Subject: anti-static raised floor tile with pedestals

We fit out computer and telecom rooms, where cables and cooling air run under the floor. We want our own anti-static raised floor tile with the pedestals it stands on. Please plan for 200,000 sets a year. A set is everything needed for one square standing by itself, and it must repeat into a whole floor.

The module is 600 mm, and the tile must be 600 mm square, +0/-0.4, to GB/T 36340. The walking surface lies 310 mm above the slab. Slabs wander by up to 15 mm either way, which our fitters must be able to take up on site. Whatever spans between the pedestals may take no more than 50 mm below the walking surface. Our drilling jig makes holes for four M8 anchors on a 66 mm square under each pedestal, though some sites only allow glue. Earthed copper tape runs on the slab under the pedestals.

Cabinets and trolleys press with 2,950 N on a 25 mm square, anywhere on the tile. It may sag 2.5 mm at most, tested to EN 12825. With that load on one corner, no other corner may rise more than 1 mm. The floor also carries 12.5 kN/m2, and each pedestal 8,000 N straight down. Resistance from the walking surface to earth must be 1 to 1,000 megohms.

One person lifts tiles out often, with a suction lifter and without disturbing the neighbours, so a tile may weigh 15 kg at most. Once laid, it may shift no more than 1 mm to either side. The void is sometimes kept at 50 Pa, and little air should escape at the joints.

A set should cost us no more than 32 euros to make. We have a general metalworking factory with its own finishing lines, and the usual foundries, plastics and rubber firms, board mills and fastener suppliers within reach.

# The design

**What the room asks of the floor**

- The surface must be settable from 295 to 325 mm above the slab, so at least 30 mm of travel is needed.
- The spread load is 12.5 kN/m2 × 0.36 m2 = 4,500 N a tile. A beam shared by two tiles carries half of that, 2,250 N.
- The point load, 2,950 N on 25 × 25 mm, presses with 4.7 MPa. Its bad places are the middle, the middle of an edge, and a corner.
- Static needs an unbroken path from face to slab that still works after the tile has been lifted many times.

**Corners only, or a grid of beams**

A tile on four pedestal heads alone needs the fewest pieces. But its edges then hang over open joints that leak air, and with the tile out each pedestal stands alone. I tie the heads together with four screwed stringers. They hold the 600 mm pitch, carry a sealing strip under each edge, and keep the heads from turning during levelling.

A 35 mm tile lying wholly above a 3 mm strip and a 35 mm stringer would take 73 mm, against the 50 allowed. So the tile's body hangs between the stringers and only a 9 mm edge lies on them: 9 + 3 + 35 = 47 mm.

**A tile that one person can lift**

| Body | Result |
|---|---|
| Solid calcium sulphate, 35 mm | 0.36 × 0.035 × 1,500 = 19 kg; too heavy |
| Die-cast aluminium | light enough, but the metal costs roughly three times as much a kilogram as sheet steel; loses on the 32 euros |
| Empty steel shell | a 1 mm sheet between its supports folds at under 1 kN; it dents |
| Steel shell filled with foamed cement | about 13 kg; chosen |

The mass is 4.8 kg of cement, about 7.3 kg of steel and 0.8 kg of face. Dense cement at 2 g/cm3 would bring it to nearly 19 kg.

The shell is a 1 mm top sheet on a 1.2 mm drawn pan. The pan has a deep border for bending stiffness and a shallower field, from which 64 domes rise 18 mm to the top sheet. Each dome has a flat top about 7 mm wide for a spot weld, so the domes tie the two skins together in shear. Cement backs the sheet between them.

**An edge that does not fold**

Two flat sheets welded together would give a rim only 2.2 mm thick where the corner load lands. Instead the top sheet turns down 5.2 mm onto the pan's rim and is welded all round. That makes a steel box 7.4 mm deep.

The pan's wall slopes 5°. Where it faces the stringers' flat sides it is 578 mm wide in an opening of 579, which leaves about 0.5 mm a side.

**Soft enough to seal, hard enough not to rock**

Each stringer carries a conductive rubber strip, 16 × 3 mm. The rim's flat underside lies on it 6.7 mm wide. Rubber alone would let a loaded corner sink and the opposite one rise, so the stringer screws have flat heads 3 mm high, level with the strips. Two of them are hard seats for each corner.

**The way out for static**

Charge passes through the dissipative laminate, which sets the resistance, and through conductive glue to the steel shell. The rim is left unpainted underneath, 7 mm wide. From there the charge crosses the strips or screw heads to the plated grid and the copper tape. Where a base is only glued, its glue must conduct over the tape; none is chosen yet. The edge trims hang 0.5 mm clear of the strips, so the path does not depend on them. They are dissipative too, and so is their glue, which fills the seam beside the laminate: conductive ones, flush with the face and joined to the shell, would read below 1 megohm.

**Setting the height under tied heads**

A screw that turns with its head is no use here, as the stringers hold the head. So the rod only slides in the pedestal, and a nut on it turns where it sits on the tube: 2 mm a turn on M16. A second thin nut locks it.

The surface runs from 292 to 332 mm. The rod reaches 68.5 mm into the pedestal at the bottom setting and 28.5 mm at the top, so it always fills the 22 mm guide.

- **Tube, 25 × 1.5 mm:** 8,000 N / 111 mm2 = 72 MPa, against a yield of 235.
- **Rod:** 2,950 N on one stringer end, 25 mm off the axis, makes 73.75 Nm. In the thread's core that is 73,750 / 244 = about 300 MPa of bending if the stringers give no help. They are screwed to the head and do help, but this is tight and needs a test. Drawn C10C yields at about 300 too, so the rod is of C20C drawn to property class 5.8, a low-carbon steel that yields at 400 or more and can still be riveted.
- **Head plate, 4 mm:** the same load, 11 mm outside the rod's flange, makes 2,950 × 11 / 187 = 174 MPa over the plate's full width, against a yield of 235. A 3 mm plate would reach 2,950 × 11 / 105 = 309 MPa unless the stringer's end bore closer in. This too needs a test.
- **Stringer, 21 × 35 × 2 mm:** the spread load gives 2,250 × 530 / 8 / 1,750 = 85 MPa. The point load at mid-span, borne by one stringer alone, gives 2,950 × 530 / 4 / 1,750 = 223 MPa, against a yield of 235. A section of 21 × 30 × 1.4 mm, with 1,050 mm3, would reach 372 MPa; the stronger one costs about 1.25 kg more steel a set.

**Pieces and how they are made**

At 200,000 sets, press tools, roll forming and cold heading pay for themselves, and they serve the cost aim.

| Piece (per set) | Material | Process, and what it asks |
|---|---|---|
| Laminate (1) | dissipative phenolic laminate | routed; a plain square |
| Top sheet (1) | steel DC01 | drawn, restruck, trimmed; no holes |
| Pan (1) | steel DC04 | deep drawn, domes restruck, then pierced; sloped walls and generous radii |
| Fill plug (2) | LDPE | injection moulded; draft, slides for the bead |
| Edge trim (4) | dissipative PVC | extruded, mitre sawn; one section |
| Base plate (4) | steel S235 | blanked, embossed, pierced; shallow slopes |
| Tube (4) | steel S235 | sawn from stock; square ends |
| Rod guide (4) | steel C10C | cold headed, pierced; no undercut |
| Rod (4) | steel C20C, class 5.8 | cold headed, thread rolled, riveted |
| Head plate (4) | steel S235 | progressive die, tapped in the die |
| Stringer (4) | steel S235 | roll formed, seam welded; one section |
| Cushion strip (4) | conductive EPDM | die cut from adhesive sheet |

The shell is powder coated after welding, with its top and the rim's underside masked. The understructure is zinc plated and yellow passivated. Bought in are the cement slurry, eight thin M16 nuts (ISO 4035) and eight M6 × 40 low-head screws.

**Order of assembly**

1. Weld the top sheet to the domes and its skirt to the rim; coat the shell.
2. Lay it face down, pump cement in at one corner until it shows at the opposite one, press in the plugs and let it cure.
3. Glue the trims on in a jig of the tile's size, then the laminate between them. The 0.2 mm glue gap takes up the shell's scatter.
4. Weld base, tube and guide, and plate them. Rivet the plated rods into the plated heads.
5. Run both nuts onto each rod and drop it into its tube.
6. Stick on the strips and screw the stringers down at 2.5 Nm.
7. Level, lock, fix the bases, lay the tile.

**Check against the brief**

| Target | Verdict |
|---|---|
| 600 +0/-0.4 mm | met: 599.8 |
| Surface 295 to 325 mm | met: 292 to 332 |
| Span depth 50 mm | met: 47 |
| M8 anchors on a 66 mm square, or glue | met: four 10 mm holes on 66; flat border for glue |
| Sag 2.5 mm at 2,950 N | to be tested; estimated at 0.7 to 1.3 mm mid-tile on rigid stringers, and their own sag adds to it, most at an edge: 2,950 × 530³ / (48 × 210,000 × 30,600) = 1.4 mm for one stringer alone |
| Twice 2,950 N, to EN 12825 | not shown; see the first weak spot |
| Corner rise 1 mm | to be tested; estimated at 0.5 mm |
| 12.5 kN/m2 | to be tested; stringer at 85 MPa |
| 8,000 N a pedestal | to be tested; the tube is safe, the embossed base and the head plate decide |
| 1 to 1,000 megohms | to be tested, also on the trims, which lie flush with the face |
| 15 kg | met: about 13 |
| Side shift 1 mm | met as drawn: about 0.55, or 0.85 with the stringers' 0.3 mm of screw play; pan and stringer widths may add only 0.15 |
| Lifts out alone | met: no fastener holds it |
| Little air lost | to be tested; the strips stop 35 mm short of each pedestal's axis |
| 32 euros | not costed; steel and cement, stock tube and press work serve it, but a priced parts list must show it before tooling |

Weak spots still open:

- A stringer carrying the whole point load alone at mid-span reaches 223 MPa, only 5% under its yield. The tile's boxed edge helps to spread the load, but the edge test matters most. EN 12825 also asks for twice the load, 5,900 N, without collapse: 447 MPa here, about 600 in the rod and 347 in the head plate, all past yield. Unless a sum of the whole grid shows the load shared, all three need more section.
- The skirt may yield just over the screw heads under a corner load. A dent there calls for a thicker top sheet.
- The screws clamp a hollow section. Tightening sinks its top wall by an estimated 0.045 mm, so an unloaded tile may rest on the strips alone, and overtightening dishes the wall. A spacer sleeve round each screw would stop both; it isn't in the model yet.
- The height has no upper stop; a head can be lifted right out. The rod needs a mark for the top setting, still to be drawn.

design.py (build123d, millimetres) builds the pieces and their assembly, and ends with product, the parts list, where each made piece names the folder of its shop programs. Its other words: bodies: what moves as one, the first standing still; joins: how the copies of a body hold; joints: a tree, each at 0 in the pose drawn; after: joints that move first; holds_by: the pair that keeps a setting, or hand, or load; stops: copies that meet at the end of a range; couples: gears, screws, belts and cables; order: each copy with the way it comes from, and how far; show: about six seconds of the product at work; set: formed after fitting; comes_out: pulls right out; in_place: wound, tied or threaded where it sits; carries: the load of its use; yearly: how many are made in a year; spec: the ratings, loads, sizes and flows of such a product; tools: tool points with their payload.

FILE: design.py
"""One bay of an anti-static raised floor: a cement-filled steel panel on four stringers and four pedestals.

The panel's steel rim lies on the cushion strips, and at each corner on two screw heads, which are level with them.
Static drains from the laminate through conductive glue and the shell, whose rim is bare underneath, into the conductive strips
or the screw heads, and so into the screwed steel grid.
"""
from functools import cache
from math import cos, radians, tan

from build123d import *


MODULE = 600
PEDESTAL_H = 245  # at the lowest setting
ADJUSTMENT = 40

# Panel
PANEL, EDGE_H = MODULE - 0.2, 9  # GB/T 36340: 600 +0/-0.4
PANEL_T, LAMINATE_T = 35, 1.6
SHEET_T, PAN_T = 1, 1.2
TRIM_T, TRIM_H, TRIM_NIB = 1, EDGE_H - 0.5, 1.3  # flush with the face, clear of strips and screws
GLUE = 0.2  # takes up the shell's scatter, as the trims are glued on in a jig of the panel's size
SHELL = PANEL - 2 * (TRIM_T + GLUE)
SKIRT = EDGE_H - LAMINATE_T - SHEET_T - PAN_T  # the top sheet turns down to the pan's rim and boxes the edge
SKIRT_R, SHELL_CORNER = 1, 4
PAN_DEPTH = PANEL_T - LAMINATE_T - SHEET_T
PAN_MOUTH, PAN_CORNER, PAN_DRAFT = 576.8, 20, 5  # drops between the stringers with 0.5 a side
PAN_RIM_R, PAN_FLOOR_R = 2.5, 5
EARTH_LAND = 7  # the rim's underside is left unpainted this wide, all round, and earths on the strips
FIELD, FIELD_DEPTH, FIELD_CORNER, FIELD_SLOPE = 520, 18, 32, 45  # the floor within the deep border
DOMES, DOME_PITCH, DOME_D, DOME_SLOPE = 8, 64, 56, 42
DOME_TOP_R, DOME_FOOT_R = 12, 5
FILL_D, FILL_OFFSET = 16, 269.5  # in the border, uppermost at the pour: cement goes in at one corner, air out at the other
FILL_HOLES = [(way * FILL_OFFSET, way * FILL_OFFSET) for way in (-1, 1)]
PLUG_FLANGE, PLUG_H, PLUG_WALL, PLUG_TIP = 20, 6, 1.2, 15
PLUG_BEAD, PLUG_LAND, PLUG_GROOVE = 0.4, 0.5, PAN_T + 0.3
CORE_GAP = 0.3  # round the plugs

# Stringer
STRINGER_L, STRINGER_W, STRINGER_H, STRINGER_T, STRINGER_R = 570, 21, 35, 2, 1.2  # one alone bears the point load at mid-span
STRIP_L, STRIP_W, STRIP_T = 530, 16, 3  # with its adhesive, and toleranced under, so that a loaded corner meets the screw heads
SCREW_D, SCREW_PITCH, SCREW_L = 6, 1, 40  # ISO metric M6, tightened to 2.5 Nm on the hollow section
SCREW_HEAD_D, SCREW_HEAD_H, SCREW_HEAD_R = 12, STRIP_T, 1.5  # its flat crown is the hard seat of the panel's corner
RECESS_L, RECESS_W, RECESS_DEPTH, RECESS_SLOPE = 6, 1.2, 2.5, 55
SCREW_HOLE = 6.6
SCREW_OFFSET = 25  # from the pedestal's axis
SCREW_SPAN = MODULE - 2 * SCREW_OFFSET

# Pedestal
HEAD, HEAD_T, HEAD_CORNER = 70, 4, 4
HEAD_HOLE, HEAD_HOLE_PITCH = 5.5, 57
DISH_D, DISH_DEPTH = 28, 1
THREAD_COLLAR_H = 1.3  # drawn down round each M6 thread from the metal of its hole
ROD_D, ROD_PITCH, ROD_L, ROD_TIP = 16, 2, 90, 1.5  # ISO metric M16
ROD_BLANK_D, RUN_OUT = ROD_D - 0.65 * ROD_PITCH, ROD_PITCH
FLANGE_T, FLANGE_R = 3, 0.8  # backs the whole floor of the dish
SPIGOT_AF = 11  # a hexagon keys the rod to the head plate; riveting swells it to fill the hole
RIVET_D, RIVET_H, RIVET_R = 14.5, 2, 1.5
HOLLOW_D, HOLLOW_FLOOR_D, HOLLOW_DEPTH = 8, 6, 2.5
NUT_AF, NUT_H, NUT_CHAMFER, NUT_BACK_OFF = 24, 8, 1.5, 0.5  # ISO 4035 M16, jammed in pairs
TUBE_D, TUBE_WALL = 25, 1.5
GUIDE_BORE, GUIDE_L = 16.4, 22
GUIDE_D = TUBE_D - 2 * TUBE_WALL - 0.8  # passes the seam inside the tube
GUIDE_CAP_H, GUIDE_CHAMFER = 5, 1  # keeps the weld bead off the nut's seat
BASE, BASE_T, BASE_CORNER = 88, 2.5, 5
ANCHOR_HOLE, ANCHOR_PITCH = 10, 66  # for M8 anchors; one of them takes the building's earth lug
PAD, PAD_H, PAD_CORNER, SCALLOP_D = 70, 1.5, 5, 18
BOSS_D, RIB_L, RIB_W, RIB_H, RIB_ROOT = 45, 66, 10, 2, 3
SEAT_D, SEAT_H = 34, 2
EMBOSS_SLOPE, EMBOSS_R = 35, BASE_T
DRAIN_D = 10  # lets the plating bath out of the tube

# Levels above the slab
STRINGER_TOP = PEDESTAL_H + STRINGER_H
FLOOR_HEIGHT = STRINGER_TOP + STRIP_T + EDGE_H
LAMINATE_Z = FLOOR_HEIGHT - LAMINATE_T
SHEET_Z = LAMINATE_Z - SHEET_T
ROD_Z = PEDESTAL_H - HEAD_T - DISH_DEPTH
LOCK_Z = ROD_Z - FLANGE_T - RUN_OUT - NUT_BACK_OFF - NUT_H
NUT_Z = LOCK_Z - NUT_H
TUBE_Z = BASE_T + PAD_H + RIB_H + SEAT_H
TUBE_L = NUT_Z - GUIDE_CAP_H - TUBE_Z

STANDING = (Align.CENTER, Align.CENTER, Align.MIN)
HANGING = (Align.CENTER, Align.CENTER, Align.MAX)


def shift(depth, slope):
    """How far the corner of a sloped wall moves sideways at a depth into the sheet."""
    return depth * tan(radians(slope / 2))


def edges_at(shape, z):
    return shape.edges().filter_by(Plane.XY).filter_by_position(Axis.Z, z - 0.01, z + 0.01)


def make_laminate():
    with BuildPart() as laminate:
        Box(SHELL, SHELL, LAMINATE_T, align=STANDING)
    return laminate.part


def lid_form(depth, height=SKIRT):
    """A block on the top sheet's outside (depth 0) or inside (depth SHEET_T); z = 0 is the sheet's underside."""
    with BuildPart() as form:
        with BuildSketch(Plane.XY.offset(-height)):
            RectangleRounded(SHELL - 2 * depth, SHELL - 2 * depth, SHELL_CORNER - depth)
        extrude(amount=height + SHEET_T - depth)
        fillet(edges_at(form, SHEET_T - depth), SKIRT_R + SHEET_T - depth)
    return form.part


def make_top_sheet():
    outside, inside = lid_form(0), lid_form(SHEET_T)
    with BuildPart() as sheet:
        add(outside)
        add(inside, mode=Mode.SUBTRACT)
    return sheet.part


def dome(depth):
    """One dome, blended into the field, with a flat top for its spot weld."""
    foot, z = DOME_D / 2 - shift(depth, DOME_SLOPE), -FIELD_DEPTH - depth
    top, rim = foot - FIELD_DEPTH / tan(radians(DOME_SLOPE)), DOME_PITCH / 2 - PAN_T
    with BuildPart() as body:
        with BuildSketch(Plane.XZ) as section:
            Polygon((0, -depth), (0, z - PAN_T), (rim, z - PAN_T), (rim, z), (foot, z), (top, -depth), align=None)
            fillet(section.vertices().sort_by_distance((top, -depth, 0))[0], DOME_TOP_R - depth)
            fillet(section.vertices().sort_by_distance((foot, z, 0))[0], DOME_FOOT_R + depth)
        revolve(axis=Axis.Z)
    return body.part


@cache
def pan_form(depth, size=SHELL, back=PAN_T):
    """A block on the pan's inside (depth 0) or outside (depth PAN_T); z = 0 is the top of the domes."""
    grow, inset = shift(depth, 90 - PAN_DRAFT), shift(depth, FIELD_SLOPE)
    rim, field, floor = -SKIRT - depth, -FIELD_DEPTH - depth, PAN_T - PAN_DEPTH - depth
    one_dome = dome(depth)
    with BuildPart() as form:
        with BuildSketch(Plane.XY.offset(rim)):
            RectangleRounded(PAN_MOUTH + 2 * grow, PAN_MOUTH + 2 * grow, PAN_CORNER + grow)
        extrude(amount=floor - rim, taper=PAN_DRAFT)
        fillet(edges_at(form, floor), PAN_FLOOR_R + depth)
        mouth = edges_at(form, rim)
        with BuildSketch(Plane.XY.offset(rim)):
            RectangleRounded(size, size, SHELL_CORNER)
        extrude(amount=back - rim)
        fillet(mouth, PAN_RIM_R + PAN_T - depth)
        with BuildSketch(Plane.XY.offset(field)):
            RectangleRounded(FIELD - 2 * inset, FIELD - 2 * inset, FIELD_CORNER - inset)
        extrude(amount=floor - field, taper=FIELD_SLOPE - 90, mode=Mode.SUBTRACT)
        fillet(edges_at(form, field), PAN_FLOOR_R + PAN_T - depth)
        fillet(form.faces().sort_by(Axis.Z)[0].inner_wires()[0].edges(), PAN_FLOOR_R + depth)
        with GridLocations(DOME_PITCH, DOME_PITCH, DOMES, DOMES):
            add(one_dome, mode=Mode.SUBTRACT)
    return form.part


def make_pan():
    outside, inside = pan_form(PAN_T), pan_form(0)
    with BuildPart() as pan:
        add(outside)
        add(inside, mode=Mode.SUBTRACT)
        with Locations(FILL_HOLES):
            Hole(FILL_D / 2)
    return pan.part


def make_core():
    # foamed cement, cured in the shell round the plugs
    in_pan, under_sheet = pan_form(0), lid_form(SHEET_T, PAN_DEPTH)
    with BuildPart() as core:
        add(in_pan)
        add(under_sheet, mode=Mode.INTERSECT)
        with Locations((0, 0, -PAN_DEPTH)), Locations(FILL_HOLES):
            Cylinder(FILL_D / 2 + PLUG_BEAD + CORE_GAP, PLUG_H + CORE_GAP, align=STANDING, mode=Mode.SUBTRACT)
    return core.part


def make_fill_plug():
    """A cup with a flange under the pan (z = 0) and a bead that snaps in behind the sheet."""
    neck, bead, tip = FILL_D / 2, FILL_D / 2 + PLUG_BEAD, PLUG_TIP / 2
    with BuildPart() as plug:
        with BuildSketch(Plane.XZ) as section:
            Polygon((neck - PLUG_WALL, -PLUG_WALL), (PLUG_FLANGE / 2, -PLUG_WALL), (PLUG_FLANGE / 2, 0), (neck, 0),
                    (neck, PLUG_GROOVE), (bead, PLUG_GROOVE), (bead, PLUG_GROOVE + PLUG_LAND), (tip, PLUG_H), (0, PLUG_H),
                    (0, PLUG_H - PLUG_WALL), (tip - PLUG_WALL, PLUG_H - PLUG_WALL), align=None)
            fillet(section.vertices().group_by(Axis.Y)[-2].sort_by(Axis.X)[-1], PLUG_WALL / 2)
            fillet(section.vertices().group_by(Axis.Y)[-1].sort_by(Axis.X)[-1], PLUG_WALL)
        revolve(axis=Axis.Z)
    return plug.part


def trim_section():
    """From the top outer corner: the nib lies under the laminate's edge, in the hollow over the top sheet's bend."""
    return [(0, 0), (0, -TRIM_H), (TRIM_T, -TRIM_H), (TRIM_T, -LAMINATE_T - TRIM_NIB), (TRIM_T + TRIM_NIB, -LAMINATE_T),
            (TRIM_T, -LAMINATE_T), (TRIM_T, 0)]


def make_edge_trim():
    with BuildPart() as trim:
        with BuildSketch(Plane.YZ):
            Polygon(*trim_section(), align=None)
        extrude(amount=PANEL / 2, both=True)
        for end in (-1, 1):  # mitres
            split(bisect_by=Plane((end * PANEL / 2, 0, 0), z_dir=(end, 1, 0)), keep=Keep.BOTTOM)
    return trim.part


def make_stringer():
    with BuildPart() as stringer:
        with BuildSketch(Plane.YZ), Locations((0, STRINGER_H / 2)):
            RectangleRounded(STRINGER_W, STRINGER_H, STRINGER_R + STRINGER_T)
            RectangleRounded(STRINGER_W - 2 * STRINGER_T, STRINGER_H - 2 * STRINGER_T, STRINGER_R, mode=Mode.SUBTRACT)
        extrude(amount=STRINGER_L / 2, both=True)
        with GridLocations(SCREW_SPAN, 0, 2, 1):
            Hole(SCREW_HOLE / 2)
    return stringer.part


def make_cushion_strip():
    with BuildPart() as strip:
        Box(STRIP_L, STRIP_W, STRIP_T, align=STANDING)
    return strip.part


def make_head_plate():
    with BuildPart() as head:
        with BuildSketch():
            RectangleRounded(HEAD, HEAD, HEAD_CORNER)
        extrude(amount=HEAD_T)
        Cone(DISH_D / 2, DISH_D / 2 + DISH_DEPTH, DISH_DEPTH, align=HANGING)
        with Locations((0, 0, HEAD_T)):
            Cone(DISH_D / 2, DISH_D / 2 + DISH_DEPTH, DISH_DEPTH, align=HANGING, mode=Mode.SUBTRACT)
        with BuildSketch():
            RegularPolygon(SPIGOT_AF / 2, 6, major_radius=False)
        extrude(amount=HEAD_T, both=True, mode=Mode.SUBTRACT)
        with PolarLocations(SCREW_OFFSET, 4):
            Cylinder((SCREW_D + HEAD_T) / 2, THREAD_COLLAR_H, align=HANGING)
            Hole(SCREW_D / 2)  # tapped M6, one for each stringer of a whole floor
        with GridLocations(HEAD_HOLE_PITCH, HEAD_HOLE_PITCH, 2, 2):
            Hole(HEAD_HOLE / 2)
    return head.part


def shank_form(spigot_af):
    """The rod up to the top of its hexagon; z = 0 is the top of the flange that carries the head plate."""
    with BuildPart() as shank:
        Cylinder(DISH_D / 2, FLANGE_T, align=HANGING)
        Cylinder(ROD_BLANK_D / 2, FLANGE_T + RUN_OUT, align=HANGING)
        fillet(edges_at(shank, -FLANGE_T).sort_by(SortBy.RADIUS)[0], FLANGE_R)
        with Locations((0, 0, -ROD_L)):
            Cylinder(ROD_D / 2, ROD_L - FLANGE_T - RUN_OUT, align=STANDING)
        chamfer(edges_at(shank, -ROD_L), ROD_TIP)
        with BuildSketch():
            RegularPolygon(spigot_af / 2, 6, major_radius=False)
        extrude(amount=HEAD_T)
    return shank.part


def make_rod():
    """As riveted: the hollow end is rolled over the floor of the head plate's dish."""
    shank, top = shank_form(SPIGOT_AF), HEAD_T + RIVET_H
    with BuildPart() as rod:
        add(shank)
        with Locations((0, 0, HEAD_T)):
            Cylinder(RIVET_D / 2, RIVET_H, align=STANDING)
        fillet(edges_at(rod, top), RIVET_R)
        with Locations((0, 0, top)):
            Cone(HOLLOW_FLOOR_D / 2, HOLLOW_D / 2, HOLLOW_DEPTH, align=HANGING, mode=Mode.SUBTRACT)
        fillet(edges_at(rod, top).sort_by(SortBy.RADIUS)[0], RIVET_R)
    return rod.part


def make_rod_guide():
    """z = 0 is the top of the cap, on which the adjusting nut bears."""
    with BuildPart() as guide:
        Cylinder(TUBE_D / 2, GUIDE_CAP_H, align=HANGING)
        Cylinder(GUIDE_D / 2, GUIDE_L, align=HANGING)
        chamfer(edges_at(guide, 0) + edges_at(guide, -GUIDE_L), GUIDE_CHAMFER)
        Hole(GUIDE_BORE / 2)
    return guide.part


def make_tube():
    with BuildPart() as tube:
        Cylinder(TUBE_D / 2, TUBE_L, align=STANDING)
        Hole(TUBE_D / 2 - TUBE_WALL)
    return tube.part


def base_form(depth, size=BASE, back=BASE_T):
    """A block under the base's top (depth 0) or underside (depth BASE_T): pad, ribbed boss, and the tube's seat."""
    inset, z = shift(depth, EMBOSS_SLOPE), BASE_T - depth
    with BuildSketch() as pad:
        Rectangle(PAD, PAD)
        with GridLocations(ANCHOR_PITCH, ANCHOR_PITCH, 2, 2):
            Circle(SCALLOP_D / 2, mode=Mode.SUBTRACT)
        fillet(pad.vertices(), PAD_CORNER)
    with BuildSketch() as boss:
        Circle(BOSS_D / 2)
        for angle in (45, -45):
            SlotOverall(RIB_L, RIB_W, rotation=angle)
        fillet(boss.vertices().sort_by_distance((0, 0, 0))[:8], RIB_ROOT)
    with BuildSketch() as seat:
        Circle(SEAT_D / 2)
    with BuildPart() as form:
        with Locations((0, 0, z)):
            Box(size, size, back, align=HANGING)
        for outline, height in ((pad, PAD_H), (boss, RIB_H), (seat, SEAT_H)):
            with BuildSketch(Plane.XY.offset(z)):
                add(outline.sketch)
                offset(amount=-inset)
            step = extrude(amount=height, taper=90 - EMBOSS_SLOPE)
            fillet(edges_at(step, z), EMBOSS_R + depth)
            z += height
            fillet(edges_at(form, z), EMBOSS_R + BASE_T - depth)
    return form.part


def make_base_plate():
    top, underside = base_form(0), base_form(BASE_T)
    with BuildPart() as base:
        add(top)
        add(underside, mode=Mode.SUBTRACT)
        fillet(base.edges().filter_by(Axis.Z), BASE_CORNER)
        with GridLocations(ANCHOR_PITCH, ANCHOR_PITCH, 2, 2):
            Hole(ANCHOR_HOLE / 2)
        Hole(DRAIN_D / 2)
    return base.part


def make_nut():
    corner = NUT_AF / 2 / cos(radians(30))
    with BuildPart() as nut:
        Cylinder(corner, NUT_H, align=STANDING)
        chamfer(nut.edges().filter_by(GeomType.CIRCLE), NUT_CHAMFER)
        with BuildSketch():
            RegularPolygon(corner, 6)
        extrude(amount=NUT_H, mode=Mode.INTERSECT)
        Hole(ROD_D / 2)
    return nut.part


def make_stringer_screw():
    with BuildPart() as screw:
        Cylinder(SCREW_HEAD_D / 2, SCREW_HEAD_H, align=STANDING)
        fillet(edges_at(screw, SCREW_HEAD_H), SCREW_HEAD_R)
        Cylinder(SCREW_D / 2, SCREW_L, align=HANGING)
        chamfer(edges_at(screw, -SCREW_L), SCREW_PITCH / 2)
        for plane in (Plane.XZ, Plane.YZ):  # cross recess
            with BuildSketch(plane), Locations((0, SCREW_HEAD_H)):
                Trapezoid(RECESS_L, RECESS_DEPTH, RECESS_SLOPE, rotation=180, align=(Align.CENTER, Align.MIN))
            extrude(amount=RECESS_W / 2, both=True, mode=Mode.SUBTRACT)
    return screw.part


CORNERS = [(x * MODULE / 2, y * MODULE / 2) for x, y in ((-1, -1), (1, -1), (1, 1), (-1, 1))]
SIDES = [Rot(0, 0, 90 * n) * Pos(0, -MODULE / 2) for n in range(4)]
STRINGER_ENDS = [side * Pos(end * SCREW_SPAN / 2, 0) for side in SIDES for end in (-1, 1)]

if __name__ == "__main__":
    base, tube, guide, nut = make_base_plate(), make_tube(), make_rod_guide(), make_nut()
    rod, head, stringer, strip = make_rod(), make_head_plate(), make_stringer(), make_cushion_strip()
    screw, plug, trim = make_stringer_screw(), make_fill_plug(), make_edge_trim()
    assembly = Compound(children=[
        *[Pos(x, y, 0) * base for x, y in CORNERS],  # Base plate
        *[Pos(x, y, TUBE_Z) * tube for x, y in CORNERS],  # Tube
        *[Pos(x, y, NUT_Z) * guide for x, y in CORNERS],  # Rod guide
        *[Pos(x, y, NUT_Z) * nut for x, y in CORNERS],  # Adjusting nut
        *[Pos(x, y, LOCK_Z) * nut for x, y in CORNERS],  # Lock nut
        *[Pos(x, y, ROD_Z) * rod for x, y in CORNERS],  # Rod
        *[Pos(x, y, PEDESTAL_H - HEAD_T) * head for x, y in CORNERS],  # Head plate
        *[side * Pos(0, 0, PEDESTAL_H) * stringer for side in SIDES],  # Stringer
        *[side * Pos(0, 0, STRINGER_TOP) * strip for side in SIDES],  # Cushion strip
        *[end * Pos(0, 0, STRINGER_TOP) * screw for end in STRINGER_ENDS],  # Stringer screw
        Pos(0, 0, SHEET_Z) * make_pan(),  # Pan-1
        Pos(0, 0, SHEET_Z) * make_top_sheet(),  # Top sheet-1
        Pos(0, 0, SHEET_Z) * make_core(),  # Core-1
        *[Pos(x, y, SHEET_Z - PAN_DEPTH) * plug for x, y in FILL_HOLES],  # Fill plug
        *[side * Pos(0, (MODULE - PANEL) / 2, FLOOR_HEIGHT) * trim for side in SIDES],  # Edge trim
        Pos(0, 0, LAMINATE_Z) * make_laminate(),  # Laminate-1
    ])

FOUR, UP, DOWN = (1, 2, 3, 4), [0, 0, 1], [0, 0, -1]
OUTWARD = ([0, -1, 0], [1, 0, 0], [0, 1, 0], [-1, 0, 0])
NUT_TURN, BACK_TURN = 360 * ADJUSTMENT / ROD_PITCH, -360 * NUT_BACK_OFF / ROD_PITCH
LIFT = 150
POINT_LOAD, SPREAD_LOAD = 2950, 4500  # newtons; 12.5 kN/m2 over the panel
LOAD_OFFSET = (PANEL - 25) / 2  # the 25 mm indenter of EN 12825, at an edge or a corner
YELLOW_ZINC = "#a8944a zinc steel"


def copies(*names, count=4):
    return [f"{name}-{n + 1}" for name in names for n in range(count)]


product = {
    "name": "Anti-static raised floor bay",
    "yearly": 200000,

    "pieces": {
        "Base plate": {"folder": "base_plate", "material": "mild steel S235", "finish": YELLOW_ZINC},
        "Tube": {"folder": "tube", "material": "mild steel S235", "finish": YELLOW_ZINC},
        "Rod guide": {"folder": "rod_guide", "material": "cold-heading steel C10C", "finish": YELLOW_ZINC},
        "Rod": {"folder": "rod", "material": "cold-heading steel C20C", "finish": YELLOW_ZINC, "set": True},  # drawn to class 5.8
        "Head plate": {"folder": "head_plate", "material": "mild steel S235", "finish": YELLOW_ZINC},
        "Stringer": {"folder": "stringer", "material": "mild steel S235", "finish": YELLOW_ZINC},
        "Cushion strip": {"folder": "cushion_strip", "material": "rubber EPDM", "finish": "black rubber"},  # a conductive grade
        "Pan": {"folder": "pan", "material": "steel DC04", "finish": "black paint"},
        "Top sheet": {"folder": "top_sheet", "material": "steel DC01", "finish": "black paint"},
        "Fill plug": {"folder": "fill_plug", "material": "LDPE", "finish": "black plastic"},
        "Edge trim": {"folder": "edge_trim", "material": "PVC", "finish": "black plastic"},  # a dissipative grade
        "Laminate": {"folder": "laminate", "material": "phenolic laminate", "finish": "#d9d8d6 plastic"},  # dissipative HPL
        "Core": {"bought": "foamed cement slurry", "material": "cement", "finish": "grey", "grams": 4800},
        "Adjusting nut": {"bought": f"ISO4035 M{ROD_D}", "finish": YELLOW_ZINC},
        "Lock nut": {"bought": f"ISO4035 M{ROD_D}", "finish": YELLOW_ZINC},
        "Stringer screw": {"bought": f"cross-recess low pan head screw M{SCREW_D}x{SCREW_L}", "material": "steel", "finish": "zinc steel",
                           "grams": 11, "threads": [{"male": True, "d": SCREW_D, "pitch": SCREW_PITCH, "from": [0, 0, 0], "to": [0, 0, -SCREW_L]}]},
    },
    "bodies": {
        "feet": copies("Base plate", "Tube", "Rod guide"),  # four separate feet, glued or anchored to the slab in service
        "grid": copies("Rod", "Head plate", "Stringer", "Cushion strip") + copies("Stringer screw", count=8),
        "panel": copies("Pan", "Top sheet", "Core", "Laminate", count=1) + copies("Fill plug", count=2) + copies("Edge trim"),
        **{f"nut {n}": [f"Adjusting nut-{n}"] for n in FOUR},
        **{f"lock nut {n}": [f"Lock nut-{n}"] for n in FOUR},
    },

    "joins": [
        *[[f"Tube-{n}", f"{end}-{n}", "weld"] for n in FOUR for end in ("Base plate", "Rod guide")],  # MIG, all round
        *[[f"Rod-{n}", f"Head plate-{n}", "stake"] for n in FOUR],  # the rod's hollow end is rolled over
        *[[f"Cushion strip-{n}", f"Stringer-{n}", "glue"] for n in FOUR],  # self-adhesive, conductive
        ["Top sheet-1", "Pan-1", "weld"],  # a spot weld on each dome, and a tight laser seam round the skirt
        *[[plug, "Pan-1", "snap"] for plug in copies("Fill plug", count=2)],
        *[[f"Edge trim-{n}", layer, "glue"] for n in FOUR for layer in ("Pan-1", "Top sheet-1", "Laminate-1")],  # dissipative adhesive
        ["Laminate-1", "Top sheet-1", "glue"],  # conductive adhesive
    ],
    "joints": [
        {"name": "height", "type": "slide", "on": "feet", "moves": "grid", "at": [*CORNERS[0], NUT_Z], "axis": UP,
         "range": [0, ADJUSTMENT], "comes_out": True},  # no upper stop: the range leaves over 25 mm of rod in the tube
        # each nut is turned and jammed with a thin 24 mm spanner
        *[{"name": f"level {n}", "type": "hinge", "on": "feet", "moves": f"nut {n}", "at": [x, y, NUT_Z], "axis": DOWN,
           "range": [0, NUT_TURN], "holds_by": [f"Lock nut-{n}", f"Adjusting nut-{n}"]} for n, (x, y) in zip(FOUR, CORNERS)],
        # a lock nut backs off as far as the thread's end
        *[{"name": f"jam {n}", "type": "screw", "on": "grid", "moves": f"lock nut {n}", "at": [x, y, LOCK_Z], "axis": DOWN,
           "pitch": ROD_PITCH, "range": [BACK_TURN, NUT_TURN], "after": {"level 1": NUT_TURN}} for n, (x, y) in zip(FOUR, CORNERS)],
        {"name": "lift", "type": "slide", "on": "grid", "moves": "panel", "at": [0, 0, FLOOR_HEIGHT], "axis": UP,
         "range": [0, LIFT], "comes_out": True},
    ],
    "couples": [  # nothing links the four nuts: each is turned by hand, here all alike
        {"follows": "height", "drive": "level 1", "ratio": ROD_PITCH / 360, "between": ["Rod-1", "Adjusting nut-1"]},
        *[{"follows": f"level {n}", "drive": "height", "ratio": 360 / ROD_PITCH, "between": [f"Adjusting nut-{n}", f"Rod-{n}"]}
          for n in FOUR[1:]],
    ],
    "stops": [
        {"joint": "lift", "at": 0, "between": ["Pan-1", "Cushion strip-1"]},
        {"joint": "height", "at": 0, "between": ["Lock nut-1", "Adjusting nut-1"]},
        *[{"joint": f"jam {n}", "at": NUT_TURN, "between": [f"Lock nut-{n}", f"Adjusting nut-{n}"]} for n in FOUR],
    ],
    "order": [
        {"put": copies("Base plate")},
        {"put": copies("Tube"), "from": UP, "travel": 30},
        {"put": copies("Rod guide"), "from": UP, "travel": 30},
        *[step for n in FOUR for step in (
            {"group": f"head {n}", "steps": [
                {"put": [f"Head plate-{n}"]},
                {"put": [f"Rod-{n}"], "from": DOWN, "travel": 30},
                {"put": [f"Lock nut-{n}"], "from": DOWN, "travel": ROD_L},
                {"put": [f"Adjusting nut-{n}"], "from": DOWN, "travel": ROD_L}]},
            {"put": [f"@head {n}"], "from": UP, "travel": ROD_L})],
        {"put": copies("Stringer"), "from": UP, "travel": 30},
        {"put": copies("Cushion strip"), "from": UP, "travel": 30},
        {"put": copies("Stringer screw", count=8), "from": UP, "travel": 50},
        {"group": "panel", "steps": [
            {"put": ["Pan-1"]},
            {"put": ["Top sheet-1"], "from": UP, "travel": 30},
            {"put": ["Core-1"], "in_place": "poured"},
            {"put": copies("Fill plug", count=2), "from": DOWN, "travel": 30},
            *[{"put": [f"Edge trim-{n}"], "from": way, "travel": 30} for n, way in zip(FOUR, OUTWARD)],
            {"put": ["Laminate-1"], "from": UP, "travel": 30}]},
        {"put": ["@panel"], "from": UP, "travel": LIFT},
    ],
    "show": [
        {"move": {"lift": LIFT}, "seconds": 1.3},
        {"move": {"level 1": NUT_TURN}, "seconds": 2},
        {"move": {f"jam {n}": NUT_TURN for n in FOUR}, "seconds": 1.4},
        {"move": {"lift": 0}, "seconds": 1.3},
    ],
    "carries": [{"on": ["Laminate-1"], "newtons": SPREAD_LOAD}],
    "spec": {
        "size": [MODULE + BASE, MODULE + BASE, FLOOR_HEIGHT],
        "grams": 19300,
        "mates": [["Head plate-1", f"M{SCREW_D}"], ["Base plate-1", f"holes {ANCHOR_PITCH}"]],
        "swap": {"pull": UP, "grip": "Laminate-1", "tools": True},  # gripped by a suction lifter on its top
        "loads": [*[{"on": "Laminate-1", "newtons": POINT_LOAD, "way": DOWN, "at": [x, y, FLOOR_HEIGHT]}
                    for x, y in ((0, 0), (LOAD_OFFSET, 0), (LOAD_OFFSET, LOAD_OFFSET))],
                  {"on": "Head plate-1", "newtons": POINT_LOAD, "way": DOWN, "at": [*CORNERS[0], PEDESTAL_H]}],
    },
}
